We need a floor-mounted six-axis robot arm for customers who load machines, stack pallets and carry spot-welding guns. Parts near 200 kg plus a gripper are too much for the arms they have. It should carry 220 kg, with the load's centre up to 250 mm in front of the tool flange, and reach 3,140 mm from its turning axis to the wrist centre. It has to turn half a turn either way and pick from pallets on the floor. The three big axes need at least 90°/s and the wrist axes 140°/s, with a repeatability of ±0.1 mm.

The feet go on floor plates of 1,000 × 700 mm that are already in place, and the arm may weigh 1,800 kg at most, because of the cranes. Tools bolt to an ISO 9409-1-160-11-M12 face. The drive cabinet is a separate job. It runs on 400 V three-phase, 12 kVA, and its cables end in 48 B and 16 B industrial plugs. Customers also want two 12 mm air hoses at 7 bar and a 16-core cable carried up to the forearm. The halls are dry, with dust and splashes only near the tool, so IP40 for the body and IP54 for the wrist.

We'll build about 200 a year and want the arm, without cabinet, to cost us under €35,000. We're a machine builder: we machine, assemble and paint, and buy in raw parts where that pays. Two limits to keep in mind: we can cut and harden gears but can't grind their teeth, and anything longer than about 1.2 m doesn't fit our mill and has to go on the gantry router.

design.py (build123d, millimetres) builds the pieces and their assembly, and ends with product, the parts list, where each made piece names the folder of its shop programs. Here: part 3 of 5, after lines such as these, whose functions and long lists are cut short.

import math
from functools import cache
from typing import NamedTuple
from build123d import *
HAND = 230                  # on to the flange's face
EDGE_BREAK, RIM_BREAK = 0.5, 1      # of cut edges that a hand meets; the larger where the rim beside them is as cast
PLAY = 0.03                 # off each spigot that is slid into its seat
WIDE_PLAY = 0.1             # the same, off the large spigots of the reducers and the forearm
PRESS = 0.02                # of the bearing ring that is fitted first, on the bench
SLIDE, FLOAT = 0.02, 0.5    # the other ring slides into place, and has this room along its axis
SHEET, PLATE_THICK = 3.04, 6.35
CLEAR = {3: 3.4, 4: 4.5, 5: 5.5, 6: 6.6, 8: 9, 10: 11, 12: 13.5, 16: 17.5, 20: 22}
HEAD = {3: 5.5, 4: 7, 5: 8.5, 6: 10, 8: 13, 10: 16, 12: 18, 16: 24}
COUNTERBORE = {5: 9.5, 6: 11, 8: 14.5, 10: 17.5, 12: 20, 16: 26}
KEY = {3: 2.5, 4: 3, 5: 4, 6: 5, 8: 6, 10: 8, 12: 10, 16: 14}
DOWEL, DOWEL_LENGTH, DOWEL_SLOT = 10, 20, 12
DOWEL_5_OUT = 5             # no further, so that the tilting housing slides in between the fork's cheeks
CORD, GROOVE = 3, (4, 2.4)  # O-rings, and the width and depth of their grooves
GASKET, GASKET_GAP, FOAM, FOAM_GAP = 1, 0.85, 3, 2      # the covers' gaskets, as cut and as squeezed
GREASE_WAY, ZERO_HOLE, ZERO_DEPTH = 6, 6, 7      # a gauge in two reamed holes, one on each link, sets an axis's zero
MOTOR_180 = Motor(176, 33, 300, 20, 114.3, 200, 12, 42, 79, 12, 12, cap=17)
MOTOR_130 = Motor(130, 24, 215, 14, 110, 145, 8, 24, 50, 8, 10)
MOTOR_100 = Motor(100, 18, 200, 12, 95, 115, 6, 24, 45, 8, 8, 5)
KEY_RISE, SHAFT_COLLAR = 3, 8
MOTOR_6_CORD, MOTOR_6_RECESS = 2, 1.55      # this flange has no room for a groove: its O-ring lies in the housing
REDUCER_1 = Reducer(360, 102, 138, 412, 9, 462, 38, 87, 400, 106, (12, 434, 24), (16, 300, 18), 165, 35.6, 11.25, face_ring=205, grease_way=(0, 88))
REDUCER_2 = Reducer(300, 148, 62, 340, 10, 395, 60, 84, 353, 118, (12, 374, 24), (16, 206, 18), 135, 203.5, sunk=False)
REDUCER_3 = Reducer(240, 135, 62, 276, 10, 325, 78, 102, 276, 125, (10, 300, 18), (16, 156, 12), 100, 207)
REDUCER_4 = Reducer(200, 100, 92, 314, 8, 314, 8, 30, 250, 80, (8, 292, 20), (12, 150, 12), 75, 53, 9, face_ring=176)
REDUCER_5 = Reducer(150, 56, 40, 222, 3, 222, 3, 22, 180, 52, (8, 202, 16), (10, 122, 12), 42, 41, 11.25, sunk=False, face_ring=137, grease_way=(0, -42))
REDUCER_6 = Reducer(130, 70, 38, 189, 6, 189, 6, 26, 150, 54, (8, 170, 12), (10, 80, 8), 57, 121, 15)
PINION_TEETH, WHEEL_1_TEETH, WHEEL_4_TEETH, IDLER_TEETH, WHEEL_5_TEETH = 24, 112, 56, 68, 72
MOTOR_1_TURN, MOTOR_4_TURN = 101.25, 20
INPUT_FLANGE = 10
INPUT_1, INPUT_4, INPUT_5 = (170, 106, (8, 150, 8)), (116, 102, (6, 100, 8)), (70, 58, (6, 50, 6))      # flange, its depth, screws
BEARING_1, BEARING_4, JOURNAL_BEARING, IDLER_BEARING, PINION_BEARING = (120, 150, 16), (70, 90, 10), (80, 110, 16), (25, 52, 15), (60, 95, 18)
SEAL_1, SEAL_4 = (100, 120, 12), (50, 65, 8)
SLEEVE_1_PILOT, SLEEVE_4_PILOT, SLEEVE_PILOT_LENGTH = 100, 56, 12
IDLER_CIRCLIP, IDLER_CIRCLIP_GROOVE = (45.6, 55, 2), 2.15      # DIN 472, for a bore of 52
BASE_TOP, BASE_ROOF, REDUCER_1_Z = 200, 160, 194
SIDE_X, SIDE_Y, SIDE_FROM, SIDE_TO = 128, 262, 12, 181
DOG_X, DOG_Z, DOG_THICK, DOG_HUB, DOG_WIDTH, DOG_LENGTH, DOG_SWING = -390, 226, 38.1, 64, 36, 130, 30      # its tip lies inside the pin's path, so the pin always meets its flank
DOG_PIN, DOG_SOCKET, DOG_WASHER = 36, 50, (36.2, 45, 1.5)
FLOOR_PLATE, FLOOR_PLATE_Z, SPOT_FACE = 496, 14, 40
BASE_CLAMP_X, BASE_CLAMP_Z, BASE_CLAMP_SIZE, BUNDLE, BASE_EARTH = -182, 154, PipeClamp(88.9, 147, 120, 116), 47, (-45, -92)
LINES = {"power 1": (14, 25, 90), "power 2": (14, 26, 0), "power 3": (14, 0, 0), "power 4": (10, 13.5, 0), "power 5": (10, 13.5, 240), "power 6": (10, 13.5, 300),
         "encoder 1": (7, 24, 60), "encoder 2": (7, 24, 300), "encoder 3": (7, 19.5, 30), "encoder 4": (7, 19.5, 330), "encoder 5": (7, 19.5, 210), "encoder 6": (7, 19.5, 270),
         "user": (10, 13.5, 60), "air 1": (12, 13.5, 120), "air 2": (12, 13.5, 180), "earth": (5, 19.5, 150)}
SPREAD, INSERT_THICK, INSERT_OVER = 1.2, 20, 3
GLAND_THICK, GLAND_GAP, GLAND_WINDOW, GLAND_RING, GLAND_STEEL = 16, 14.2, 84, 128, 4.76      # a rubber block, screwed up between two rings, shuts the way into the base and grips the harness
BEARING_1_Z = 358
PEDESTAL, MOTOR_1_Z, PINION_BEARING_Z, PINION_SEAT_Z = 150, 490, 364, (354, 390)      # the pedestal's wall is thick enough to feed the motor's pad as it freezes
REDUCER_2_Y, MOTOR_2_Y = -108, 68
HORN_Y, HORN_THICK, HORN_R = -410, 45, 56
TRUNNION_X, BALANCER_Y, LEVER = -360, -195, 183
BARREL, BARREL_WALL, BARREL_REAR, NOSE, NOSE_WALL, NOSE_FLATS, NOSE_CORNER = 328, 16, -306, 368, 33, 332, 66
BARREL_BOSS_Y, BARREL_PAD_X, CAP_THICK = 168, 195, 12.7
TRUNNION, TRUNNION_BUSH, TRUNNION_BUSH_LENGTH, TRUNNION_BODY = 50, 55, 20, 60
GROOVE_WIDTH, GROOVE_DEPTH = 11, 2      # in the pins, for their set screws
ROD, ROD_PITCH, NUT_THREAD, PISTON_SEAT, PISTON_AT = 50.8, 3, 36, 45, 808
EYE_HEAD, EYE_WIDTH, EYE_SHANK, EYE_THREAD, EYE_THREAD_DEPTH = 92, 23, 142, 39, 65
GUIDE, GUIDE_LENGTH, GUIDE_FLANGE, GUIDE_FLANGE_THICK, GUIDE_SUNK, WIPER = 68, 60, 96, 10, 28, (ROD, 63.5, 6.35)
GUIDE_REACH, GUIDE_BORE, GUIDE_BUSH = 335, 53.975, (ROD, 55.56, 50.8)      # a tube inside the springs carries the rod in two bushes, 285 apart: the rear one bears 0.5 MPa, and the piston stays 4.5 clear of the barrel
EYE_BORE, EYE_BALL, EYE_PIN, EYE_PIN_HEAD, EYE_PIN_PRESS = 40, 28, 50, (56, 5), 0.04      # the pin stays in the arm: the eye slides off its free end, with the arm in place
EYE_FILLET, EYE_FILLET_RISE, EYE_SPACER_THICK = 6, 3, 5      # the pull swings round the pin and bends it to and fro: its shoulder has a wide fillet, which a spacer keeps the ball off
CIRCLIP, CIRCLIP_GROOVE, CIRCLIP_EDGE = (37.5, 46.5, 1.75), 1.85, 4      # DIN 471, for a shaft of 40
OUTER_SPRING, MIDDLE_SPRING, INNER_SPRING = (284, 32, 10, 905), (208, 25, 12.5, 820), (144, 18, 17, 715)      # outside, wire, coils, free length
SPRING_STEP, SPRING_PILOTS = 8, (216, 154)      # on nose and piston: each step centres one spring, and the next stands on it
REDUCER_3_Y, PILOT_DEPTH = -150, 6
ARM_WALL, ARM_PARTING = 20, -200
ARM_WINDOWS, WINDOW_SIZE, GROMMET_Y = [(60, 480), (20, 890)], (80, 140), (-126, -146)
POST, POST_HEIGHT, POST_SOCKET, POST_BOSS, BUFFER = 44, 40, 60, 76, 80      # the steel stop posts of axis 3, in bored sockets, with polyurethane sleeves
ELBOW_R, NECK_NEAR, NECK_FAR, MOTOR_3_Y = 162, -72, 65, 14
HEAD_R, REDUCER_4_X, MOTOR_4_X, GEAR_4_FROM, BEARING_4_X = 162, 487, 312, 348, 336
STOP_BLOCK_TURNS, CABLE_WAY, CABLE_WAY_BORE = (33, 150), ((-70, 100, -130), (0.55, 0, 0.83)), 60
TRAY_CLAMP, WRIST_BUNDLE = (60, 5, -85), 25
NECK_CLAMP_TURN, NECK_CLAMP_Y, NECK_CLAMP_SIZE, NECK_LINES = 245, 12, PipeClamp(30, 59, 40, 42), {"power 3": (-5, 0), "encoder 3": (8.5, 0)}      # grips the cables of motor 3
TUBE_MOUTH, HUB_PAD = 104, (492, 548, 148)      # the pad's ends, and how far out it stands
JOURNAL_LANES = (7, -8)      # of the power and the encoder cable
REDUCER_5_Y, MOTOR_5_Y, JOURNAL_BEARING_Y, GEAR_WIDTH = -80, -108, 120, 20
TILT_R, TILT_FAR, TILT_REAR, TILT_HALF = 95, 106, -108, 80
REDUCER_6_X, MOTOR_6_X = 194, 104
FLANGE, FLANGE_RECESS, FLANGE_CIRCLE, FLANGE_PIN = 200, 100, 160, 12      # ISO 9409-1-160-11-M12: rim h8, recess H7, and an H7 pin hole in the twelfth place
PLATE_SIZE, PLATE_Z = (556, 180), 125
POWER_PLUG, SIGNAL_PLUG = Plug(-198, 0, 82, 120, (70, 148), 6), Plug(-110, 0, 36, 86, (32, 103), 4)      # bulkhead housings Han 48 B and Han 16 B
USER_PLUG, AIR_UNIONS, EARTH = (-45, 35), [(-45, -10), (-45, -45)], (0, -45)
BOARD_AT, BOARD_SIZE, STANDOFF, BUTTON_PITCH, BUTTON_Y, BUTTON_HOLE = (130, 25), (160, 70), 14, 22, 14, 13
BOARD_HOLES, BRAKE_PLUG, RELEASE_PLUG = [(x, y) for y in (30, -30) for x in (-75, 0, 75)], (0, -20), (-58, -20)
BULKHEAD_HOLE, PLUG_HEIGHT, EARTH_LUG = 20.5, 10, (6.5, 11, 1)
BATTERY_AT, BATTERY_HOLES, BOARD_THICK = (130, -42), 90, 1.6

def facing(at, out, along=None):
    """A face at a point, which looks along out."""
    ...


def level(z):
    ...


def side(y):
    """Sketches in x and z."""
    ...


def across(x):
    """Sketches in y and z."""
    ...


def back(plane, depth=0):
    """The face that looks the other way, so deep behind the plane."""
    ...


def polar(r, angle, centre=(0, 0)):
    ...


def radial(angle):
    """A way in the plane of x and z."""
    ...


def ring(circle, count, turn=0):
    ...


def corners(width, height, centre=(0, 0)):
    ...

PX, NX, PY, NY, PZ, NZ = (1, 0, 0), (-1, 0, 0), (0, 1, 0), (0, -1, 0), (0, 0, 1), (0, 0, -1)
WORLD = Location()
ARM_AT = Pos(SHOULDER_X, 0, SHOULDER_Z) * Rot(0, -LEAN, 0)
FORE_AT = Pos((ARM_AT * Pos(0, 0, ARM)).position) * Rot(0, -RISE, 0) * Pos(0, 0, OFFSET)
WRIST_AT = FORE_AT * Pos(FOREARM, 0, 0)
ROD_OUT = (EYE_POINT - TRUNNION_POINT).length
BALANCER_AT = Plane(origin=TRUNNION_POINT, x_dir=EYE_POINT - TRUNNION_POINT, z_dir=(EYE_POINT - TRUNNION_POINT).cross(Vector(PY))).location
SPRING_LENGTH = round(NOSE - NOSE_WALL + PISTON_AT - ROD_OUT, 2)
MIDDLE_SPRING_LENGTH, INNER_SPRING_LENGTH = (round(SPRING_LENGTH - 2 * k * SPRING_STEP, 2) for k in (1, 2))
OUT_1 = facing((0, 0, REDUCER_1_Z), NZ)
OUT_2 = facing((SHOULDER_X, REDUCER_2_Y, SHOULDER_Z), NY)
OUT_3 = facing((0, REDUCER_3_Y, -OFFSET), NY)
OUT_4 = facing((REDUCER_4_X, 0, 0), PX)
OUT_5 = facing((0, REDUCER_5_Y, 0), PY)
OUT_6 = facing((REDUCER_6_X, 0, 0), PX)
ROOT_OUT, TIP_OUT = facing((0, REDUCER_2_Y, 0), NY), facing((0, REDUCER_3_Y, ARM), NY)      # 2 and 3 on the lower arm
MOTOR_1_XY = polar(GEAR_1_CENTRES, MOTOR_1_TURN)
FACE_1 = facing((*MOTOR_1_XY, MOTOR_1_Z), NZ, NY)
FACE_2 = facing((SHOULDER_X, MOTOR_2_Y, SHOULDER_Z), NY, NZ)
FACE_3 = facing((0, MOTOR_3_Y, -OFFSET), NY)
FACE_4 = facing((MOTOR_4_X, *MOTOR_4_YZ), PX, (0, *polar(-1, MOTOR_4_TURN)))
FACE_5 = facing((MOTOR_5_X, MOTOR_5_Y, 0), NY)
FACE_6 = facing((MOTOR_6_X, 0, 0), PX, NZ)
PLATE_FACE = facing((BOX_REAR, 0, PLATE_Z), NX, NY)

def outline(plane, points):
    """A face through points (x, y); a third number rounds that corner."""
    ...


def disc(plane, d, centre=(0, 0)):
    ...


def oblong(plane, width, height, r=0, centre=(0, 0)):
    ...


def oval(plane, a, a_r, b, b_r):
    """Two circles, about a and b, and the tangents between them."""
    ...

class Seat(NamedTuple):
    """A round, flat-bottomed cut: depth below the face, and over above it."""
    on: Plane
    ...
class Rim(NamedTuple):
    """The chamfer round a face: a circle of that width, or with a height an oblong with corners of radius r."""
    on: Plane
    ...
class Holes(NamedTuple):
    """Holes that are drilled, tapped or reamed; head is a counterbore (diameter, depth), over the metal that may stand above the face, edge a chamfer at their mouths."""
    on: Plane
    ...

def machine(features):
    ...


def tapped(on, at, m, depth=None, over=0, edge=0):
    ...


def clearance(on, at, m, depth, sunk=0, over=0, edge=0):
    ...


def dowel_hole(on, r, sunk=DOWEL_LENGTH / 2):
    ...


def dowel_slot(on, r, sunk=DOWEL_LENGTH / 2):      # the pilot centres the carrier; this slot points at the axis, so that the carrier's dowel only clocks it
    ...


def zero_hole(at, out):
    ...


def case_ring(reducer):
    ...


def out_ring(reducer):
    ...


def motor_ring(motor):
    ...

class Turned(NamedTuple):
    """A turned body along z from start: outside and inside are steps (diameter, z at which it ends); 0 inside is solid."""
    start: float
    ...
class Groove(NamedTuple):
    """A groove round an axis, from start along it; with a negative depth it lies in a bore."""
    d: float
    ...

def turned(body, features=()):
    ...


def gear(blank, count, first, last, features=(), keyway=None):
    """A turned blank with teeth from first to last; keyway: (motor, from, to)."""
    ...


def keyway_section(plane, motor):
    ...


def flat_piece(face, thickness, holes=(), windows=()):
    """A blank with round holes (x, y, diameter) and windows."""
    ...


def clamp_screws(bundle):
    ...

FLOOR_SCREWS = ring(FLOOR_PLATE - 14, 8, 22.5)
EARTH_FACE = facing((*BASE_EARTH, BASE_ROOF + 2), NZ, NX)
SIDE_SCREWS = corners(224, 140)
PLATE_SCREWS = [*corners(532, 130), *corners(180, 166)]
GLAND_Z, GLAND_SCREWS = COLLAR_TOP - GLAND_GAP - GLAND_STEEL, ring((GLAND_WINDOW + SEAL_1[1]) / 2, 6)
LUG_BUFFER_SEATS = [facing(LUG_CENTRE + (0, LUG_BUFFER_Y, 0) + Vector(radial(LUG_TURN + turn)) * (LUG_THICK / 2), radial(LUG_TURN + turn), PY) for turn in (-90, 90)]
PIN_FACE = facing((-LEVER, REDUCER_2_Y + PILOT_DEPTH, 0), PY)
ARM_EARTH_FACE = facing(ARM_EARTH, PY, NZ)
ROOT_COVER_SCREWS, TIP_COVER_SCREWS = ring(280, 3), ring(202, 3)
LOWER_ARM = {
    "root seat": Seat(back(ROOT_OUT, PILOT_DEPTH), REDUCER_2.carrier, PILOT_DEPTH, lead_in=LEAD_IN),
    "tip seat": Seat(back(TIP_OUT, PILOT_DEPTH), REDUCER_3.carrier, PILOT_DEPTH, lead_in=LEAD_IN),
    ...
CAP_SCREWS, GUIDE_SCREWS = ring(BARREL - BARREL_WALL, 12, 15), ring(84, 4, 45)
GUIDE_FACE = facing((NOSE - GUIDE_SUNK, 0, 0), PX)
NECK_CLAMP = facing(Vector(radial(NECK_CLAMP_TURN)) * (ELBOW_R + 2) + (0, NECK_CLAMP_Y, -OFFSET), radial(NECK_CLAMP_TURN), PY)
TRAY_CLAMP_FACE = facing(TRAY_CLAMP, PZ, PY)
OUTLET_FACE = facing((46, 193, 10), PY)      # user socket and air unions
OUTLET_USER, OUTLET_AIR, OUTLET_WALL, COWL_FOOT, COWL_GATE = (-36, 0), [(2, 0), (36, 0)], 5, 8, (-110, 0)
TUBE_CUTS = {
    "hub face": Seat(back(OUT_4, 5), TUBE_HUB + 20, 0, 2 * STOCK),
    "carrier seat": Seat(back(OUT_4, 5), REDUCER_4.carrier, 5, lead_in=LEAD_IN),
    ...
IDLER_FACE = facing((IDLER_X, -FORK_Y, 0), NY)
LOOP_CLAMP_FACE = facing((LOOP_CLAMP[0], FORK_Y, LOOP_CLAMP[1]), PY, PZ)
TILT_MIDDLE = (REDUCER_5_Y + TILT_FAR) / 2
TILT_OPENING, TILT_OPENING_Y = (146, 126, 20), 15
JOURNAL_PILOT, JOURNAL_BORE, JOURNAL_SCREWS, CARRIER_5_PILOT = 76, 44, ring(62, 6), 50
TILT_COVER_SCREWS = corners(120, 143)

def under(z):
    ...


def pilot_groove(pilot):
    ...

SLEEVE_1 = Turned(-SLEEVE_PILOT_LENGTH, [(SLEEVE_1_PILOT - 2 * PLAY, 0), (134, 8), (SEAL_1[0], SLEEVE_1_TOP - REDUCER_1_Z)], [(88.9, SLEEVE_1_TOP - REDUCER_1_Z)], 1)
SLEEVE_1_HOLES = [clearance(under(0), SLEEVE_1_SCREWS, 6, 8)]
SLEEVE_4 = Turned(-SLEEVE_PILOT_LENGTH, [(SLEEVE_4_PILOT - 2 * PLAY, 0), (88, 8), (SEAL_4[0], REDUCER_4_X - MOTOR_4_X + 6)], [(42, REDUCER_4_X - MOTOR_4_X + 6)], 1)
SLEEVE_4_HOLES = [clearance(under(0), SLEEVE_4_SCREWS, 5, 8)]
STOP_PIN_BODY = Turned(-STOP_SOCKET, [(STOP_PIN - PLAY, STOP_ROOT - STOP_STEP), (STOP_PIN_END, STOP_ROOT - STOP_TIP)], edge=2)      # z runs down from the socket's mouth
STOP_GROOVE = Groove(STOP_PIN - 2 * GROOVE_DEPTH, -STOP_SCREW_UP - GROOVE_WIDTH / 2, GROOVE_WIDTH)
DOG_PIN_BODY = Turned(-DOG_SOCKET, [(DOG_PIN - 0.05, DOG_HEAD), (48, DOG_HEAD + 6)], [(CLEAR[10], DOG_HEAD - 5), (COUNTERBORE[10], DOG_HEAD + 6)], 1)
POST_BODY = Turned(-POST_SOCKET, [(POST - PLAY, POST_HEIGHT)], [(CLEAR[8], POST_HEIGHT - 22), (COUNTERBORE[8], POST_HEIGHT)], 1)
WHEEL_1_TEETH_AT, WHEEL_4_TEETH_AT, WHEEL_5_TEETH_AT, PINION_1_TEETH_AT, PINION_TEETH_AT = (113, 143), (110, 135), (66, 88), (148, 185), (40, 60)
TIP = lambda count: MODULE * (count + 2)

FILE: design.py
WHEEL_1_SEAT, WHEEL_4_SEAT = BEARING_1_Z - REDUCER_1_Z, REDUCER_4_X - BEARING_4_X - BEARING_4[2]
WHEEL_1 = Turned(WHEEL_1_TEETH_AT[0], [(TIP(WHEEL_1_TEETH), WHEEL_1_TEETH_AT[1]), (128, WHEEL_1_SEAT), (BEARING_1[0] + PRESS, WHEEL_1_SEAT + BEARING_1[2])], [(INPUT_1[0], INPUT_1[1] + INPUT_FLANGE), (104, WHEEL_1_SEAT + BEARING_1[2])])
WHEEL_4 = Turned(WHEEL_4_TEETH_AT[0], [(TIP(WHEEL_4_TEETH), WHEEL_4_TEETH_AT[1]), (76, WHEEL_4_SEAT), (BEARING_4[0] + PRESS, WHEEL_4_SEAT + BEARING_4[2])], [(INPUT_4[0], INPUT_4[1] + INPUT_FLANGE), (56, WHEEL_4_SEAT + BEARING_4[2])])
WHEEL_5 = Turned(WHEEL_5_TEETH_AT[0], [(TIP(WHEEL_5_TEETH), WHEEL_5_TEETH_AT[1])], [(INPUT_5[0], INPUT_5[1] + INPUT_FLANGE), (30, WHEEL_5_TEETH_AT[1])])
WHEEL_1_HOLES = [clearance(level(WHEEL_1_TEETH_AT[1]), ring(*INPUT_1[2][1:]), 8, 27, 11)]
WHEEL_4_HOLES = [clearance(level(WHEEL_4_TEETH_AT[1]), ring(*INPUT_4[2][1:]), 6, 23, 12)]
WHEEL_5_HOLES = [clearance(level(WHEEL_5_TEETH_AT[1]), ring(*INPUT_5[2][1:]), 6, 20, 9)]
PINION_1_SHOULDER = MOTOR_1_Z - PINION_BEARING_Z
PINION_1 = Turned(SHAFT_COLLAR + 2, [(PINION_BEARING[0] - 2, PINION_1_SHOULDER - PINION_BEARING[2]), (PINION_BEARING[0] + PRESS, PINION_1_SHOULDER), (TIP(PINION_TEETH), PINION_1_TEETH_AT[1])],
                  [(MOTOR_180.shaft + PLAY, MOTOR_180.shaft_length), (CLEAR[12], 170), (COUNTERBORE[12], PINION_1_TEETH_AT[1])])
PINION_1_NECK = Groove(50, PINION_1_SHOULDER + 4, PINION_1_TEETH_AT[0] - PINION_1_SHOULDER - 4)      # the hob runs out here
PINION_1_KEYWAY = (MOTOR_180, PINION_1.start, MOTOR_180.shaft_length - 8)
PINION_1_RUN_OUT = Holes(facing((PINION_1.outside[0][0] / 2, 0, PINION_1_KEYWAY[2]), PX), [(0, 0)], 14, 12)      # the slotting tool sheds its chips here
PINION_SEAT = MOTOR_130.shaft_length + 0.5
PINION = Turned(SHAFT_COLLAR, [(40, PINION_TEETH_AT[0]), (TIP(PINION_TEETH), PINION_TEETH_AT[1])], [(MOTOR_130.shaft + PLAY, PINION_SEAT), (34, PINION_TEETH_AT[1])])
PINION_KEYWAY = (MOTOR_130, PINION.start, PINION_SEAT)
IDLER_HUB_FROM, IDLER_FROM = 3, 8      # above the fork's deck, as are the next five
IDLER_HEAD = IDLER_FROM + 2 + IDLER_BEARING[2]
IDLER = Turned(IDLER_HUB_FROM, [(70, IDLER_FROM), (TIP(IDLER_TEETH), IDLER_FROM + GEAR_WIDTH)], [(IDLER_BEARING[1] - PRESS, IDLER_HEAD), (45, IDLER_FROM + GEAR_WIDTH)])
IDLER_GROOVE = Groove(IDLER_CIRCLIP[1], IDLER_FROM + 2 - IDLER_CIRCLIP_GROOVE, IDLER_CIRCLIP_GROOVE, depth=-2)      # the bearing lies between the shoulder and a circlip
IDLER_SPACER = Turned(0, [(32, IDLER_FROM + 2)], [(IDLER_BEARING[0] + 0.2, IDLER_FROM + 2)])
IDLER_PIN = Turned(-11, [(IDLER_BEARING[0] - 0.02, IDLER_HEAD), (32, IDLER_HEAD + 4)], [(CLEAR[8], IDLER_HEAD - 6), (COUNTERBORE[8], IDLER_HEAD + 4)])

JOURNAL_SHOULDER = JOURNAL_BEARING_Y + JOURNAL_BEARING[2] + FLOAT      # z is the wrist's y; the reducer alone locates the tilting housing along it
JOURNAL_END = JOURNAL_SHOULDER + 5.5
JOURNAL = Turned(TILT_FAR - 4, [(JOURNAL_PILOT - PLAY, JOURNAL_BEARING_Y - 2), (JOURNAL_BEARING[0] - SLIDE, JOURNAL_SHOULDER), (88, JOURNAL_END)], [(JOURNAL_BORE, JOURNAL_END)], 1)
JOURNAL_HOLES = [clearance(level(JOURNAL_END), JOURNAL_SCREWS, 6, 40, 7)]
FLANGE_FACE = HAND - REDUCER_6_X      # z runs from the output face of reducer 6

FLANGE_BODY = Turned(-4, [(FLANGE, FLANGE_FACE)], [(REDUCER_6.carrier, 0), (30, 16), (56, FLANGE_FACE - 8), (FLANGE_RECESS, FLANGE_FACE)], 1)
FLANGE_HOLES = [clearance(level(FLANGE_FACE - 8), out_ring(REDUCER_6), 10, FLANGE_FACE - 8, 12, edge=EDGE_BREAK), tapped(level(FLANGE_FACE), ring(FLANGE_CIRCLE, 12, 90)[1:], 12, 22, edge=EDGE_BREAK),
                Holes(level(FLANGE_FACE), ring(FLANGE_CIRCLE, 1, 90), FLANGE_PIN, 14, "ream", edge=EDGE_BREAK), dowel_slot(under(0), REDUCER_6.dowel_r), zero_hole((-FLANGE / 2, 0, 6), NX)]

TRUNNION_SHOULDER = BALANCER_Y - BARREL_BOSS_Y - HORN_Y - 0.2      # z runs inward from the horn's outer face
TRUNNION_PIN = Turned(0, [(TRUNNION_BODY - PLAY, TRUNNION_SHOULDER), (TRUNNION - 0.05, TRUNNION_SHOULDER + TRUNNION_BUSH_LENGTH)], edge=1)
TRUNNION_GROOVE = Groove(TRUNNION_BODY - 2 * GROOVE_DEPTH, (HORN_THICK - GROOVE_WIDTH) / 2, GROOVE_WIDTH)
TRUNNION_PULLER = tapped(under(0), [(0, 0)], 8)      # to draw the pin
BUSHES_AT = (WIPER[2] + 1 - GUIDE_FLANGE_THICK, GUIDE_REACH - 1 - GUIDE_BUSH[2])
GUIDE_TUBE = Turned(-GUIDE_FLANGE_THICK, [(GUIDE_FLANGE, 0), (GUIDE - PLAY, GUIDE_LENGTH), (GUIDE - 2, GUIDE_REACH)],
                    [(WIPER[1], WIPER[2] - GUIDE_FLANGE_THICK), (GUIDE_BUSH[1], BUSHES_AT[0] + GUIDE_BUSH[2]), (GUIDE_BORE, BUSHES_AT[1]), (GUIDE_BUSH[1], GUIDE_REACH)], 0.3)
GUIDE_HOLES = [clearance(under(-GUIDE_FLANGE_THICK), GUIDE_SCREWS, 5, GUIDE_FLANGE_THICK)]
PISTON_HUB, PISTON_DISC, NUT_HEIGHT, LOCK_NUT_HEIGHT, EYE_NUT_HEIGHT, RELIEF = 36, 22, 31, 18, 19.5, 5      # z runs back along the rod from the eye's centre
NUT_AT = PISTON_AT + PISTON_DISC - NUT_HEIGHT - LOCK_NUT_HEIGHT - 4
PISTON = Turned(NUT_AT - PISTON_HUB, [(104, PISTON_AT - 2 * SPRING_STEP), (SPRING_PILOTS[1], PISTON_AT - SPRING_STEP), (SPRING_PILOTS[0], PISTON_AT), (286, PISTON_AT + PISTON_DISC)],
                [(PISTON_SEAT + 0.1, NUT_AT), (82, PISTON_AT + PISTON_DISC)], 1)
# Two nuts, locked on each other, leave the piston free on its seat: with the springs jacked back, a hook spanner screws the rod into its eye, where a third nut locks it.
ROD_TIP, ROD_SHOULDER, ROD_END = EYE_SHANK - 60, EYE_SHANK + EYE_NUT_HEIGHT + RELIEF + 1.5, PISTON_AT + PISTON_DISC
ROD_BODY = Turned(ROD_TIP, [(EYE_THREAD, ROD_SHOULDER), (ROD, PISTON.start - 0.5), (PISTON_SEAT, NUT_AT), (NUT_THREAD, ROD_END)], edge=1.5)
ROD_RELIEFS = [Groove(EYE_THREAD - 4.4, ROD_SHOULDER - RELIEF, RELIEF), Groove(NUT_THREAD - 4.4, NUT_AT, RELIEF)]      # DIN 76 run-outs
SPANNER_HOLES = [Holes(facing((way * ROD / 2, 0, ROD_SHOULDER + 5.5), (way, 0, 0)), [(0, 0)], 6, 8) for way in (1, -1)]
EYE_SEAT = PIN_FACE.origin.Y - BALANCER_Y - EYE_BALL / 2      # z runs outward from the lug's inner face
EYE_SHOULDER = EYE_SEAT - EYE_SPACER_THICK
EYE_GROOVE = Groove(CIRCLIP[0], EYE_SEAT + EYE_BALL, CIRCLIP_GROOVE)
EYE_PIN_END = EYE_GROOVE.start + CIRCLIP_GROOVE + CIRCLIP_EDGE
EYE_PIN_BODY = Turned(0, [EYE_PIN_HEAD, (EYE_PIN + EYE_PIN_PRESS, EYE_SHOULDER), (EYE_BORE - PLAY, EYE_PIN_END)], edge=1)
EYE_CORNER = ((EYE_BORE - PLAY) / 2, EYE_SHOULDER)
EYE_FILLET_ENDS = [(EYE_CORNER[0], EYE_SHOULDER + math.sqrt(EYE_FILLET_RISE * (2 * EYE_FILLET - EYE_FILLET_RISE))), (EYE_CORNER[0] + EYE_FILLET_RISE, EYE_SHOULDER)]
EYE_SPACER = Turned(EYE_SHOULDER, [(EYE_PIN - 0.2, EYE_SEAT)], [(EYE_BORE + 2 * EYE_FILLET_RISE, EYE_SEAT - 2), (EYE_BORE + 1, EYE_SEAT)], 0.2)


def make_sleeve_1():
    return turned(SLEEVE_1, [pilot_groove(SLEEVE_1_PILOT), *SLEEVE_1_HOLES])


def make_sleeve_4():
    return turned(SLEEVE_4, [pilot_groove(SLEEVE_4_PILOT), *SLEEVE_4_HOLES])


def make_stop_pin():
    return turned(STOP_PIN_BODY, [STOP_GROOVE])


def make_dog_pin():
    return turned(DOG_PIN_BODY)


def make_stop_post():
    return turned(POST_BODY)


def make_wheel_1():
    return gear(WHEEL_1, WHEEL_1_TEETH, *WHEEL_1_TEETH_AT, WHEEL_1_HOLES)


def make_wheel_4():
    return gear(WHEEL_4, WHEEL_4_TEETH, *WHEEL_4_TEETH_AT, WHEEL_4_HOLES)


def make_wheel_5():
    return gear(WHEEL_5, WHEEL_5_TEETH, *WHEEL_5_TEETH_AT, WHEEL_5_HOLES)


def make_long_pinion():
    return gear(PINION_1, PINION_TEETH, *PINION_1_TEETH_AT, [PINION_1_NECK, PINION_1_RUN_OUT], keyway=PINION_1_KEYWAY)


def make_pinion():
    return gear(PINION, PINION_TEETH, *PINION_TEETH_AT, keyway=PINION_KEYWAY)


def make_idler():
    return gear(IDLER, IDLER_TEETH, IDLER_FROM, IDLER_FROM + GEAR_WIDTH, [IDLER_GROOVE])


def make_idler_spacer():
    return turned(IDLER_SPACER)


def make_idler_pin():
    return turned(IDLER_PIN)


def make_journal():
    return turned(JOURNAL, JOURNAL_HOLES)


def make_tool_flange():
    return turned(FLANGE_BODY, FLANGE_HOLES)


def make_trunnion_pin():
    return turned(TRUNNION_PIN, [TRUNNION_GROOVE, TRUNNION_PULLER])


def make_guide_tube():
    return turned(GUIDE_TUBE, GUIDE_HOLES)


def make_piston():
    return turned(PISTON)


def make_piston_rod():
    return turned(ROD_BODY, [*ROD_RELIEFS, *SPANNER_HOLES])


def make_eye_pin():
    with BuildPart() as piece:
        revolve(EYE_PIN_BODY.section(), Axis.Z)
        with BuildSketch(Plane.XZ):
            with BuildLine():
                RadiusArc(*EYE_FILLET_ENDS, -EYE_FILLET)
                Polyline(EYE_FILLET_ENDS[1], EYE_CORNER, EYE_FILLET_ENDS[0])
            make_face()
        revolve(axis=Axis.Z)
        machine([EYE_GROOVE])
    return piece.part


def make_eye_spacer():
    return turned(EYE_SPACER)


def bush(bore, outside, length, start=0):
    with BuildPart() as piece:
        extrude(disc(level(start), outside), length)
        extrude(disc(level(start), bore), length, mode=Mode.SUBTRACT)
    return piece.part


def coil(spring, length):
    outside, wire, _, _ = spring
    return bush(outside - 2 * wire, outside, length)


def make_outer_spring():
    return coil(OUTER_SPRING, SPRING_LENGTH)


def make_middle_spring():
    return coil(MIDDLE_SPRING, MIDDLE_SPRING_LENGTH)


def make_inner_spring():
    return coil(INNER_SPRING, INNER_SPRING_LENGTH)


# ================================================================ cut from sheet and plate
def screw_holes(at, m):
    return [(x, y, CLEAR[m]) for x, y in at]


BOARD_POSTS = [(BOARD_AT[0] + x, BOARD_AT[1] + y) for x, y in BOARD_HOLES]
BUTTONS = [((k - 2.5) * BUTTON_PITCH, BUTTON_Y) for k in range(6)]      # on the board
BATTERY_SCREWS = [(BATTERY_AT[0] + way * BATTERY_HOLES / 2, BATTERY_AT[1]) for way in (1, -1)]
PLATE_THREADS = {"power": tapped(level(PLATE_THICK), corners(*POWER_PLUG.pitches, POWER_PLUG[:2]), POWER_PLUG.m, PLATE_THICK),
                 "signal": tapped(level(PLATE_THICK), corners(*SIGNAL_PLUG.pitches, SIGNAL_PLUG[:2]), SIGNAL_PLUG.m, PLATE_THICK), "battery": tapped(level(PLATE_THICK), BATTERY_SCREWS, 4, PLATE_THICK)}
STANDOFF_HOLES = Holes(level(PLATE_THICK), BOARD_POSTS, 4.2, PLATE_THICK)
CAP_HOLES = [clearance(level(CAP_THICK), CAP_SCREWS, 8, CAP_THICK), tapped(level(CAP_THICK), ring(200, 4, 45), 12, CAP_THICK, edge=EDGE_BREAK)]      # the threads take screws that jack the piston, and are plugged after
PLATE_RIM, CAP_RIM = Rim(level(PLATE_THICK), *PLATE_SIZE, 5, EDGE_BREAK), Rim(level(CAP_THICK), BARREL, edge=EDGE_BREAK)
DOG_BORE = Seat(level(DOG_THICK), DOG_PIN, DOG_THICK, lead_in=0.5)


def side_lid(thickness, *windows):
    return flat_piece(oblong(Plane.XY, 2 * SIDE_X - 4, SIDE_TO - SIDE_FROM - 3, 4), thickness, screw_holes(SIDE_SCREWS, 5), windows)


def make_side_cover():
    return side_lid(SHEET)


def make_side_gasket():
    return side_lid(FOAM, oblong(Plane.XY, 196, 118, 20))


def make_plate_gasket():
    return flat_piece(oblong(Plane.XY, *PLATE_SIZE, 5), FOAM, screw_holes(PLATE_SCREWS, 6), [oblong(Plane.XY, 506, 152, 3)])


def make_floor_plate():
    return flat_piece(disc(Plane.XY, FLOOR_PLATE), SHEET, screw_holes(FLOOR_SCREWS, 5))


def plate_blank():
    rounds = [*screw_holes(PLATE_SCREWS, 6), *screw_holes([EARTH], 6), *((x, y, BULKHEAD_HOLE) for x, y in (USER_PLUG, *AIR_UNIONS)), *((BOARD_AT[0] + x, BOARD_AT[1] + y, BUTTON_HOLE) for x, y in BUTTONS)]
    return flat_piece(oblong(Plane.XY, *PLATE_SIZE, 5), PLATE_THICK, rounds, [oblong(Plane.XY, width, height, 2, (x, y)) for x, y, width, height, *_ in (POWER_PLUG, SIGNAL_PLUG)])


def make_connector_plate():
    with BuildPart() as plate:
        add(plate_blank())
        machine([*PLATE_THREADS.values(), STANDOFF_HOLES, PLATE_RIM])
    return plate.part


def make_shoulder_cover():
    return flat_piece(disc(Plane.XY, 316).cut(oblong(Plane.XY, 100, 400, centre=(-168, 0))), SHEET, screw_holes(ROOT_COVER_SCREWS, 5))


def make_elbow_cover():
    return flat_piece(disc(Plane.XY, 220), SHEET, screw_holes(TIP_COVER_SCREWS, 5))


def tilt_lid(thickness, *windows):
    return flat_piece(oblong(Plane.XY, TILT_FAR - REDUCER_5_Y - 8, 2 * TILT_HALF - 2, 21), thickness, screw_holes(TILT_COVER_SCREWS, 5), windows)


def make_tilt_cover():
    return tilt_lid(SHEET)


def make_tilt_gasket():
    return tilt_lid(FOAM, oblong(Plane.XY, *TILT_OPENING, (TILT_OPENING_Y - TILT_MIDDLE, 0)))


def make_arm_grommet():      # 1 over its window all round, and slit to go round the harness
    width, height = WINDOW_SIZE
    return flat_piece(oblong(Plane.XY, width + 2, height + 2, 40), ARM_WALL, [(0, 0, BUNDLE)], [oblong(Plane.XY, width, 1, centre=(width / 2, 0))])


def make_tube_grommet():      # grips the wrist's cables where they leave the tube
    return flat_piece(disc(Plane.XY, TUBE_MOUTH + 2).cut(disc(Plane.XY, WRIST_BUNDLE), oblong(Plane.XY, TUBE_MOUTH, 1, centre=(TUBE_MOUTH / 2, 0))), ARM_WALL)


def make_journal_grommet():      # grips the cables of motor 6, so that they turn with it
    power, encoder = JOURNAL_LANES
    return flat_piece(disc(Plane.XY, JOURNAL_BORE + 1).cut(disc(Plane.XY, 10, (power, 0)), disc(Plane.XY, 7, (encoder, 0)), oblong(Plane.XY, JOURNAL_BORE, 1, centre=(encoder + JOURNAL_BORE / 2, 0))), ARM_WALL)


def line_holes(thickness):
    return [Holes(level(thickness), [polar(SPREAD * r, turn)], d, thickness) for d, r, turn in LINES.values()]


def gland_blank():
    return flat_piece(disc(Plane.XY, SEAL_1[1] + 1), GLAND_THICK)


def gland_washer_blank():
    return flat_piece(disc(Plane.XY, SEAL_1[1] - 1), GLAND_STEEL, [(0, 0, GLAND_WINDOW)])


def base_insert_blank():
    return flat_piece(disc(Plane.XY, BASE_CLAMP_SIZE.bore + INSERT_OVER), INSERT_THICK)


def drilled(blank, holes):
    with BuildPart() as piece:
        add(blank)
        machine(holes)
    return piece.part


GLAND_HOLES, GLAND_THREADS = [*line_holes(GLAND_THICK), clearance(level(GLAND_THICK), GLAND_SCREWS, 5, GLAND_THICK)], tapped(level(GLAND_STEEL), GLAND_SCREWS, 5, GLAND_STEEL)


def make_gland():      # its rings squeeze it by a ninth, which closes it on its seat and on each line
    return drilled(gland_blank(), GLAND_HOLES)


def make_gland_washer():
    return drilled(gland_washer_blank(), [GLAND_THREADS])


def make_gland_ring():
    return flat_piece(disc(Plane.XY, GLAND_RING), GLAND_STEEL, [(0, 0, GLAND_WINDOW), *screw_holes(GLAND_SCREWS, 5)])


def make_base_insert():      # larger than its clamp's bore, so that the clamp closes it on each line
    return drilled(base_insert_blank(), line_holes(INSERT_THICK))


def make_neck_insert():      # slit to go round its two cables
    holes = [disc(Plane.XY, LINES[name][0], at) for name, at in NECK_LINES.items()]
    return flat_piece(disc(Plane.XY, NECK_CLAMP_SIZE.bore + INSERT_OVER / 2).cut(*holes, oblong(Plane.XY, NECK_CLAMP_SIZE.bore, 1, centre=(NECK_CLAMP_SIZE.bore / 2, 0))), INSERT_THICK)


def cap_blank():
    return flat_piece(disc(Plane.XY, BARREL), CAP_THICK)


def make_barrel_cap():
    with BuildPart() as cap:
        add(cap_blank())
        machine([*CAP_HOLES, CAP_RIM])
    return cap.part


def dog_blank():
    with BuildPart() as dog:
        extrude([disc(Plane.XY, DOG_HUB), oval(Plane.XY, (0, 0), DOG_WIDTH / 2, (DOG_LENGTH, 0), DOG_WIDTH / 2)], DOG_THICK, dir=PZ)
        fillet(dog.edges().filter_by(Axis.Z).filter_by(lambda e: 10 < e.center().X < DOG_HUB / 2 and abs(e.center().Y) > 1), 12)
    return dog.part


def make_stop_dog():
    with BuildPart() as dog:
        add(dog_blank())
        machine([DOG_BORE])
    return dog.part


def make_brake_board():
    return flat_piece(oblong(Plane.XY, *BOARD_SIZE), BOARD_THICK, [(x, y, 3.2) for x, y in BOARD_HOLES])


# ================================================================ bought: motors
def plug_points(motor):
    """Where the power and the encoder cable leave, and which way."""
    if motor is MOTOR_130:
        return [((x, -15, -motor.length - 9), PY) for x in (-24, 24)]
    if motor is MOTOR_100:
        return [((x, motor.frame / 2 + 11, -motor.length + 52), PZ) for x in (11, -11)]
    return [((motor.frame / 2 + 15, 0, 112 - motor.length), PZ), ((motor.frame / 2 + 10, -18, 24 - motor.length), NY)]


def motor_rooms(motor):
    """The rotor's diameter, and the z at which the rotor begins and ends, the brake ends and the encoder ends."""
    return round(motor.frame * 0.5), -motor.flange - 12, round(-motor.length * 0.66), round(-motor.length * 0.82), 8 - motor.length - motor.cap


def face_groove(bore):
    return oblong(Plane.XZ, *GROOVE, centre=((bore + CORD) / 2, -GROOVE[1] / 2))


def make_stator(motor):
    rotor, first, last, brake, encoder = motor_rooms(motor)
    half, arm = motor.frame / 2, motor.frame / 2 - motor.notch
    quarter = [(half, -arm, 3), (half, arm, 3), (arm, arm, motor.notch / 4)]
    with BuildPart() as stator:
        extrude(oblong(Plane.XY, motor.frame, motor.frame, motor.notch * 0.9), -motor.flange)
        extrude(outline(level(-motor.flange), [(*polar(math.hypot(x, y), math.degrees(math.atan2(y, x)) + 90 * k), r) for k in range(4) for x, y, r in quarter]), motor.flange - motor.length)
        extrude(disc(Plane.XY, motor.pilot - PLAY), motor.pilot_height)
        if motor.cap:
            extrude(disc(level(-motor.length), round(motor.frame * 0.68)), -motor.cap)
            fillet(stator.faces().sort_by(Axis.Z)[0].edges(), 5)
        for k, (at, way) in enumerate(plug_points(motor)):      # keyed plugs
            across_it, along_it, length = {MOTOR_130: [(24, 18, 40)] * 2, MOTOR_100: [(20, 22, 40)] * 2}.get(motor, [(30, 60, 56), (20, 34, 36)])[k]
            extrude(oblong(facing(at, way), across_it, along_it), -length)
        revolve(outline(Plane.XZ, [(0, motor.pilot_height), (motor.shaft / 2 + 4.05, motor.pilot_height), (motor.shaft / 2 + 4.05, first + 0.1), (rotor / 2 + 1, first + 0.1), (rotor / 2 + 1, last - 0.1), (motor.shaft / 2 + 4.05, last - 0.1), (motor.shaft / 2 + 4.05, last - 8),
                                   (rotor * 0.62, last - 8), (rotor * 0.62, brake), (rotor * 0.4, brake), (rotor * 0.4, encoder), (0, encoder)]), Axis.Z, mode=Mode.SUBTRACT)
        if motor is not MOTOR_100:
            revolve(face_groove(motor.pilot + 5), Axis.Z, mode=Mode.SUBTRACT)
        machine([clearance(Plane.XY, motor_ring(motor), motor.m, motor.flange)])
    return stator.part


def make_rotor(motor):
    rotor, first, last, _, encoder = motor_rooms(motor)
    with BuildPart() as shaft:
        revolve(Turned(encoder + 4, [(10, last - 7), (motor.shaft + 8, last), (rotor, first), (motor.shaft + 8, SHAFT_COLLAR), (motor.shaft, motor.shaft_length)]).section(), Axis.Z)
        extrude(oblong(level(SHAFT_COLLAR + 4), motor.shaft / 2 + KEY_RISE, motor.key - PLAY, centre=((motor.shaft / 2 + KEY_RISE) / 2, 0)), motor.shaft_length - SHAFT_COLLAR - 15)      # its key
        machine([end_thread(motor)])
    return shaft.part


def end_thread(motor):
    return tapped(level(motor.shaft_length), [(0, 0)], motor.end_m, 28)


def make_brake(motor):
    rotor, _, last, brake, _ = motor_rooms(motor)
    return bush(10.4, rotor * 1.24, last - 8 - brake, brake)


def make_encoder(motor):
    rotor, _, _, brake, encoder = motor_rooms(motor)
    return bush(10.4, rotor * 0.8, brake - encoder - 6, encoder)


# ================================================================ bought: reducers
def waist(reducer, gap=0):
    """The carrier's outside: a spool that its two main bearings hold in the case."""
    r, a, b = (reducer.carrier - WIDE_PLAY) / 2 + gap, round(reducer.length * 0.36), round(reducer.length * 0.66)
    return [(r, -a - gap), (r - 8, -a - gap), (r - 8, -b + gap), (r, -b + gap)]


def case_holes(reducer):
    m, thick, face = reducer.case_screws[0], reducer.flange_to - reducer.flange_from, level(-reducer.flange_from)
    return tapped(face, case_ring(reducer), m, thick) if reducer is REDUCER_5 else clearance(face, case_ring(reducer), m, thick, (m + 1) * reducer.sunk)


def carrier_holes(reducer):
    m, sunk = reducer.out_screws[0], {REDUCER_4: 17, REDUCER_5: 11}.get(reducer)
    return clearance(under(-reducer.length), out_ring(reducer), m, reducer.length, sunk) if sunk else tapped(Plane.XY, out_ring(reducer), m, 2.2 * m)


def make_case(reducer):
    r, spigot, groove = waist(reducer, 0.05)[0][0], (reducer.spigot - WIDE_PLAY) / 2, -reducer.spigot_to + 8
    nose = [(reducer.nose / 2, -reducer.nose_at), (reducer.nose / 2, -reducer.flange_from)] if reducer.nose < reducer.flange else []
    with BuildPart() as case:
        revolve(outline(Plane.XZ, [(r, -reducer.nose_at), *nose, (reducer.flange / 2, -reducer.flange_from, 1.5), (reducer.flange / 2, -reducer.flange_to), (spigot, -reducer.flange_to),
                                   (spigot, groove + 2), (spigot - 2.5, groove + 2), (spigot - 2.5, groove - 2), (spigot, groove - 2), (spigot, -reducer.spigot_to, 1), (r, -reducer.spigot_to), *waist(reducer, 0.05)[::-1]]), Axis.Z)
        machine([case_holes(reducer)])
    return case.part


def input_span(reducer):
    """The input gear's bore and outside, and the z at which it begins and ends in the carrier."""
    outside = {REDUCER_1: 130, REDUCER_4: 76}.get(reducer, reducer.bore)
    return {REDUCER_1: 104, REDUCER_4: 56}.get(reducer, 0), outside, round(-reducer.length * 0.42), -reducer.length


def dowel_sunk(reducer):
    return DOWEL_LENGTH - DOWEL_5_OUT if reducer is REDUCER_5 else DOWEL_LENGTH / 2


def make_carrier(reducer):
    _, outside, first, last = input_span(reducer)
    r, gear_r = waist(reducer)[0][0], outside / 2 + 0.05
    centre = [(reducer.bore / 2, first + 4), (reducer.bore / 2, 0)] if reducer.bore > outside else [(0, first + 4), (0, 0)]
    with BuildPart() as carrier:
        revolve(outline(Plane.XZ, [(r, 0, 1), *waist(reducer), (r, last), (gear_r, last), (gear_r, first - 10.1), (gear_r + 3, first - 10.1), (gear_r + 3, first + 0.1), (gear_r, first + 0.1), (gear_r, first + 4), *centre]), Axis.Z)
        if reducer is REDUCER_5:
            extrude(disc(Plane.XY, CARRIER_5_PILOT - PLAY), 3)
        if reducer.face_ring:
            revolve(face_groove(reducer.face_ring), Axis.Z, mode=Mode.SUBTRACT)
        if reducer.grease_way:
            extrude(disc(Plane.XY, GREASE_WAY, reducer.grease_way), -reducer.length, mode=Mode.SUBTRACT)
        machine([carrier_holes(reducer), dowel_hole(Plane.XY, reducer.dowel_r, dowel_sunk(reducer))])
    return carrier.part


def input_threads(flange):
    _, depth, (m, circle, count) = flange
    return tapped(under(-depth - INPUT_FLANGE), ring(circle, count), m, INPUT_FLANGE)


def make_input(reducer, flange=None, motor=None, motor_depth=0):
    """The input gear: with a flange for a wheel, or bored for the shaft of a motor that stands so deep behind the output face."""
    bore, outside, first, _ = input_span(reducer)
    end = -flange[1] if flange else SHAFT_COLLAR + 1 - motor_depth
    with BuildPart() as shaft:
        extrude(disc(level(first), outside), end - first)
        extrude(disc(level(first), outside + 6), -10)
        if flange:
            revolve(Turned(end - INPUT_FLANGE, [(flange[0] - PLAY, end)]).section(), Axis.Z)
            machine([input_threads(flange)])
        else:
            extrude([disc(level(end), motor.shaft + PLAY), keyway_section(level(end), motor)], motor.shaft_length - SHAFT_COLLAR + 2, mode=Mode.SUBTRACT)
        if bore:
            extrude(disc(level(first), bore), -200, mode=Mode.SUBTRACT)
    return shaft.part


# ================================================================ bought: standard parts
def socket(z, key, depth):
    return Solid.extrude(outline(level(z), ring(key / math.cos(math.radians(30)), 6)), (0, 0, -depth))


@cache
def make_screw(standard, m, length):
    """ISO 4762 cap screw, ISO 7380 button head or ISO 4026 set screw."""
    r, tip = m / 2, min(0.6, m * 0.12)
    head, top, key = {"ISO4762": ([(r, 0), (HEAD[m] / 2, 0), (HEAD[m] / 2, m * 0.9), (HEAD[m] / 2 - m * 0.1, m), (0, m)], m, KEY[m]),
                      "ISO7380": ([(r, 0), (m * 0.9, 0), (m * 0.9, m * 0.1), (m * 0.7, m * 0.38), (m * 0.42, m * 0.55), (0, m * 0.55)], m * 0.55, KEY[m] * 0.75),
                      "ISO4026": ([(r, 0), (0, 0)], 0, r)}[standard]
    with BuildPart() as screw:
        revolve(outline(Plane.XZ, [(0, -length), (r - tip, -length), (r, tip - length), *head]), Axis.Z)
        add(socket(top, key, m * 0.45), mode=Mode.SUBTRACT)
    return screw.part


def make_dowel():
    return turned(Turned(0, [(DOWEL + 0.01, DOWEL_LENGTH)], edge=1))


@cache
def make_o_ring(bore, cord=CORD):
    with BuildPart() as o_ring:
        Torus((bore + cord) / 2, cord / 2)
    return o_ring.part


def ring_of(bore, outside, width):
    return turned(Turned(0, [(outside, width)], [(bore, width)], 0.4))


def raceway(bearing, gap=0):
    """Where the two rings meet."""
    bore, outside, width = bearing
    r, bead = bore / 2 + (outside - bore) * 0.16 + gap, (outside - bore) * 0.15
    return [(r, 0), (r, 0.3 * width - gap), (r + bead, 0.3 * width - gap), (r + bead, 0.7 * width + gap), (r, 0.7 * width + gap), (r, width)]


def bearing_ring(d, race):
    r, width, edge = d / 2, race[-1][1], math.copysign(0.4, race[0][0] - d / 2)
    with BuildPart() as piece:
        revolve(outline(Plane.XZ, [*race, (r + edge, width), (r, width - abs(edge)), (r, abs(edge)), (r + edge, 0)]), Axis.Z)
    return piece.part


def make_inner_ring(bearing):
    return bearing_ring(bearing[0], raceway(bearing))


def make_outer_ring(bearing):
    return bearing_ring(bearing[1], raceway(bearing, 0.05))


def make_idler_inner_ring():
    bore, _, width = IDLER_BEARING
    return ring_of(bore, 2 * raceway(IDLER_BEARING)[0][0], width)


def make_idler_outer_ring():
    _, outside, width = IDLER_BEARING
    return ring_of(2 * raceway(IDLER_BEARING, 0.05)[0][0], outside, width)


def make_lip_seal(seal):
    bore, outside, width = seal
    with BuildPart() as lip:
        revolve(outline(Plane.XZ, [(outside / 2 + 0.15, 0), (outside / 2 + 0.15, -width), (outside / 2 - 2, -width), (outside / 2 - 2, -2), (bore / 2 + 3, -2), (bore / 2 + 2, -width * 0.8), (bore / 2 - 0.2, -width * 0.7), (bore / 2 + 1, 0)]), Axis.Z)
    return lip.part


def make_buffer():
    return ring_of(POST + 0.1, BUFFER, POST_HEIGHT - 2)


def make_stud_buffer(buffer):
    return turned(Turned(-buffer.stud, [(buffer.m, 0), (buffer.d, buffer.height)], edge=1))

def make_rod_end():
    """ISO 12240-4 rod end, size 40: z runs along its shank, y along its pin."""
    with BuildPart() as eye:
        extrude(oval(side(0), (0, 0), EYE_HEAD / 2, (0, 56), 23), EYE_WIDTH / 2, both=True)
        revolve(outline(Plane.XZ, [(0, 46), (11, 46), (26, 66), (26, EYE_SHANK), (0, EYE_SHANK)]), Axis.Z)
        Sphere(26.55, mode=Mode.SUBTRACT)
        machine([Holes(level(EYE_SHANK), [(0, 0)], EYE_THREAD, EYE_THREAD_DEPTH)])
    return eye.part


def make_rod_end_ball():
    with BuildPart() as ball:
        Sphere(26.5)
        extrude(disc(side(0), 60), EYE_BALL / 2, both=True, mode=Mode.INTERSECT)
        extrude(disc(side(0), EYE_BORE), EYE_BALL, both=True, mode=Mode.SUBTRACT)
        chamfer(ball.edges().filter_by(GeomType.CIRCLE).filter_by(lambda e: abs(e.radius - EYE_BORE / 2) < 0.01), 0.6)
    return ball.part


def make_circlip():
    bore, outside, thick = CIRCLIP
    with BuildPart() as clip:
        extrude([disc(Plane.XY, outside), oblong(Plane.XY, 9, 16, 2.5, (outside / 2 - 3, 0))], thick)
        extrude([disc(Plane.XY, bore), oblong(Plane.XY, outside, 3, centre=(outside / 2, 0)), *(disc(Plane.XY, 2.5, (outside / 2 - 1.5, y)) for y in (4.5, -4.5))], thick, mode=Mode.SUBTRACT)
    return clip.part


def make_idler_circlip():
    bore, outside, thick = IDLER_CIRCLIP
    with BuildPart() as clip:
        extrude(disc(Plane.XY, outside), thick)
        extrude(disc(Plane.XY, bore), thick, mode=Mode.SUBTRACT)
        extrude(oblong(Plane.XY, 6, 20, 2, (bore / 2 - 1, 0)), thick)
        extrude([oblong(Plane.XY, outside, 8, centre=(outside / 2, 0)), *(disc(Plane.XY, 2.5, (bore / 2 - 1, y)) for y in (7, -7))], thick, mode=Mode.SUBTRACT)
    return clip.part


def make_nut(bore, flats, height):
    with BuildPart() as nut:
        add(socket(height, flats, height))
        extrude(disc(Plane.XY, bore), height, mode=Mode.SUBTRACT)
    return nut.part


def make_panel_socket(plug):
    """A Han B bulkhead housing with its insert, on the plate's outside."""
    _, _, width, height, pitches, m = plug
    with BuildPart() as housing:
        extrude(oblong(Plane.XY, *(pitch + 3 * m for pitch in pitches), 4), 4)
        extrude(oblong(Plane.XY, width + 6, height + 6, 4), 28)
        extrude(oblong(level(16), width - 2, height - 2, 2), 12, mode=Mode.SUBTRACT)
        extrude(oblong(Plane.XY, width - 2, height - 2, 2), -16)
        machine([clearance(level(4), corners(*pitches), m, 4)])
    return housing.part


def make_bulkhead(bore, length, passage=0):
    """A round socket or air union with an M20 shank, on the wall's outside."""
    with BuildPart() as body:
        add(socket(5, 24, 5))
        revolve(Turned(-16, [(20, 0), (22, length)]).section(), Axis.Z)
        extrude(disc(level(length), bore), -10, mode=Mode.SUBTRACT)
        if passage:      # the hose is pushed into the shank
            extrude(disc(level(-16), bore), 10, mode=Mode.SUBTRACT)
            extrude(disc(level(-16), passage), length + 16, mode=Mode.SUBTRACT)
    return body.part


def make_button_boot():
    """A rubber cap that shuts a button's hole; the button is pressed through its membrane."""
    with BuildPart() as boot:
        revolve(outline(Plane.XZ, [(5, -PLATE_THICK), (BUTTON_HOLE / 2 + 0.4, -PLATE_THICK), (BUTTON_HOLE / 2 + 0.4, 0), (9, 0), (9, 2), (5, 2), (5, 0.4), (0, 0.4), (0, -0.6), (5, -0.6)]), Axis.Z)
    return boot.part


def make_battery():
    with BuildPart() as pack:
        extrude(oblong(Plane.XY, BATTERY_HOLES + 14, 20, 4), 2)
        extrude(oblong(Plane.XY, 60, 48, 4), 18)
        machine([clearance(level(2), ring(BATTERY_HOLES, 2), 4, 2)])
    return pack.part


def clamp_middle(bundle):
    return 0, 0, bundle / 2 + 8.5


def make_harness_clamp(bundle):
    side_x, foot_x, top = bundle / 2 + 3.5, bundle / 2 + 17.5, bundle + 13
    with BuildPart() as clamp:
        extrude(outline(side(0), [(-foot_x, 0), (foot_x, 0), (foot_x, 8), (side_x, 8), (side_x, top, side_x - 1), (-side_x, top, side_x - 1), (-side_x, 8), (-foot_x, 8)]), 12, both=True)
        extrude(disc(side(0), bundle, clamp_middle(bundle)[1:]), 12, both=True, mode=Mode.SUBTRACT)
        machine([clearance(level(8), clamp_screws(bundle), 6, 8)])
    return clamp.part


def make_clamp_half(clamp):
    with BuildPart() as half:
        extrude(oblong(Plane.XY, clamp.length, clamp.width, 3), clamp.height / 2)
        extrude(disc(side(0), clamp.bore, (0, clamp.height / 2)), clamp.width, both=True, mode=Mode.SUBTRACT)
        machine([clearance(level(clamp.height / 2), ring(clamp.pitch, 2), 6, clamp.height / 2)])
    return half.part


def make_washer():
    return bush(10.5, 30, 2.5)


def make_earth_lug():
    bore, outside, thick = EARTH_LUG
    with BuildPart() as lug:
        extrude(oval(Plane.XY, (0, 0), outside / 2, (14, 0), 3), thick, dir=PZ)
        extrude(disc(across(9), 5.6, (0, 2.8)), 9)
        extrude(disc(Plane.XY, bore), thick, mode=Mode.SUBTRACT)
    return lug.part


def make_elbow_grommet():      # 1.5 over the cored hole all round
    return turned(Turned(-20, [(CABLE_WAY_BORE + 3, 45)], [(BUNDLE, 45)], 1.5))


# ================================================================ where the drives stand
def flipped(z=0):
    return Pos(0, 0, z) * Rot(180, 0, 0)


FRAME = {"base": WORLD, "turret": WORLD, "lower arm": ARM_AT, "elbow": FORE_AT, "forearm": WRIST_AT, "wrist": WRIST_AT}
MOTOR = {1: MOTOR_180, 2: MOTOR_180, 3: MOTOR_180, 4: MOTOR_130, 5: MOTOR_130, 6: MOTOR_100}
REDUCER = {1: REDUCER_1, 2: REDUCER_2, 3: REDUCER_3, 4: REDUCER_4, 5: REDUCER_5, 6: REDUCER_6}
HOLDER_AT = {1: WORLD, 2: WORLD, 3: FORE_AT, 4: FORE_AT, 5: WRIST_AT, 6: WRIST_AT}      # the casting that holds motor and case
MOTOR_AT = {n: HOLDER_AT[n] * face.location for n, face in enumerate((FACE_1, FACE_2, FACE_3, FACE_4, FACE_5, FACE_6), 1)}
CASE_AT = {n: HOLDER_AT[n] * out.location for n, out in enumerate((OUT_1, OUT_2, OUT_3, OUT_4, OUT_5, OUT_6), 1)}
CARRIER_AT = {**CASE_AT, 2: ARM_AT * ROOT_OUT.location, 3: ARM_AT * TIP_OUT.location}
ROTOR_AT = {**MOTOR_AT, 1: facing(FACE_1.origin, NZ, (*polar(-1, MOTOR_1_TURN), 0)).location}      # a tooth of each pinion points at a gap
WHEEL_AT = {1: facing(OUT_1.origin, PZ, (*polar(1, MOTOR_1_TURN + 180 / WHEEL_1_TEETH), 0)).location,
            4: FORE_AT * facing(OUT_4.origin, NX, (0, *polar(1, MOTOR_4_TURN + 180 / WHEEL_4_TEETH))).location,
            5: WRIST_AT * back(OUT_5).location}
INPUT_FLANGES = {1: INPUT_1, 4: INPUT_4, 5: INPUT_5}
MOTOR_DEPTH = {2: MOTOR_2_Y - REDUCER_2_Y, 3: MOTOR_3_Y - REDUCER_3_Y, 6: REDUCER_6_X - MOTOR_6_X}
INPUT_AT = {**{n: WHEEL_AT[n] * flipped() for n in WHEEL_AT}, **{n: MOTOR_AT[n] * Pos(0, 0, depth) for n, depth in MOTOR_DEPTH.items()}}
IDLER_AT = WRIST_AT * IDLER_FACE.location
ROD_AT = BALANCER_AT * facing((ROD_OUT, 0, 0), NX, PZ).location
SPRING_AT = BALANCER_AT * facing((NOSE - NOSE_WALL, 0, 0), NX).location
PLATE_AT = PLATE_FACE.offset(FOAM_GAP).location
BOARD_PLACE = PLATE_AT * Pos(*BOARD_AT, PLATE_THICK - STANDOFF - BOARD_THICK)
OUTLET_AT = FORE_AT * OUTLET_FACE.location
USER_SOCKETS = [PLATE_AT * Pos(*USER_PLUG, PLATE_THICK), OUTLET_AT * Pos(*OUTLET_USER)]
AIR_SOCKETS = [*(PLATE_AT * Pos(x, y, PLATE_THICK) for x, y in AIR_UNIONS), *(OUTLET_AT * Pos(x, y) for x, y in OUTLET_AIR)]
BULKHEADS = [*((place, PLATE_THICK) for place in (USER_SOCKETS[0], *AIR_SOCKETS[:2])), *((place, OUTLET_WALL) for place in (USER_SOCKETS[1], *AIR_SOCKETS[2:]))]
POSTS = [ARM_AT * mouth for mouth in LOWER_ARM["post threads"].mouths(-POST_SOCKET)]
LUG_BUFFERS = [ARM_AT * seat.location for seat in LUG_BUFFER_SEATS]
GLAND_AT = facing((0, 0, GLAND_Z), PZ, PY).location
NECK_CLAMP_AT = FORE_AT * NECK_CLAMP.location
BASE_INSERT = facing((BASE_CLAMP_X - INSERT_THICK / 2, 0, BASE_CLAMP_Z - BASE_CLAMP_SIZE.height / 2), PX, NY)
NECK_INSERT = facing(NECK_CLAMP.offset(NECK_CLAMP_SIZE.height / 2).origin, radial(NECK_CLAMP_TURN + 90), PY).offset(-INSERT_THICK / 2)
EARTH_LUGS = [EARTH_FACE.location, ARM_AT * ARM_EARTH_FACE.location]
GUIDE_AT = BALANCER_AT * back(GUIDE_FACE).location
CAP_AT = BALANCER_AT * facing((BARREL_REAR, 0, 0), NX).location
TRAY_CLAMP_AT, LOOP_CLAMP_AT = FORE_AT * TRAY_CLAMP_FACE.location, WRIST_AT * LOOP_CLAMP_FACE.location
PINION_BEARING_AT = Pos(*MOTOR_1_XY, PINION_BEARING_Z)
GROMMETS = [ARM_AT * facing((x, y, z), NY).location for (x, z), y in zip(ARM_WINDOWS, GROMMET_Y)]
CABLE_WAY_AT = FORE_AT * facing(*CABLE_WAY, PY).location
SLEEVE_AT = {1: Pos(0, 0, REDUCER_1_Z), 4: FORE_AT * back(OUT_4).location}
DOWELS = [*(CARRIER_AT[n] * Pos(REDUCER[n].dowel_r, 0, -dowel_sunk(REDUCER[n])) for n in REDUCER), FORE_AT * TUBE_CUTS["flange dowel"].mouths(DOWEL_LENGTH / 2)[0]]


def make_reducer_input(n):
    return make_input(REDUCER[n], INPUT_FLANGES.get(n), MOTOR[n], MOTOR_DEPTH.get(n))


def case_o_ring(n):
    return CASE_AT[n] * Pos(0, 0, 8 - REDUCER[n].spigot_to) * make_o_ring(REDUCER[n].spigot - 5)


def motor_ring_size(n):
    return (MOTOR[n].pilot, MOTOR_6_CORD) if n == 6 else (round(MOTOR[n].pilot + 5), CORD)


def motor_o_ring(n):
    return MOTOR_AT[n] * Pos(0, 0, MOTOR_6_RECESS / 2 if n == 6 else -GROOVE[1] / 2) * make_o_ring(*motor_ring_size(n))


def carrier_o_ring(n):
    return CARRIER_AT[n] * Pos(0, 0, -GROOVE[1] / 2) * make_o_ring(REDUCER[n].face_ring)


def sleeve_o_ring(n, pilot):
    return SLEEVE_AT[n] * Pos(0, 0, -SLEEVE_PILOT_LENGTH / 2) * make_o_ring(pilot_groove(pilot).d)


# ================================================================ screws
# Cap screws are of class 12.9; all screws go in with thread locker, and the grease plugs with thread sealant. The case of reducer 5 is torqued once the journal has centred it.
POST_GRIP = POST_SOCKET + POST_BODY.inside[0][1]


class Screws(NamedTuple):
    """Like screws on one body; places are the faces on which their heads bear."""
    body: str
    standard: str
    m: int
    length: int
    places: list

    def copies(self):
        return [place * make_screw(self.standard, self.m, self.length) for place in self.places]


def screws(body, frame, threads, clamped, length, standard="ISO4762"):
    return Screws(body, standard, threads.d, length, [frame * mouth for mouth in threads.mouths(-clamped)])
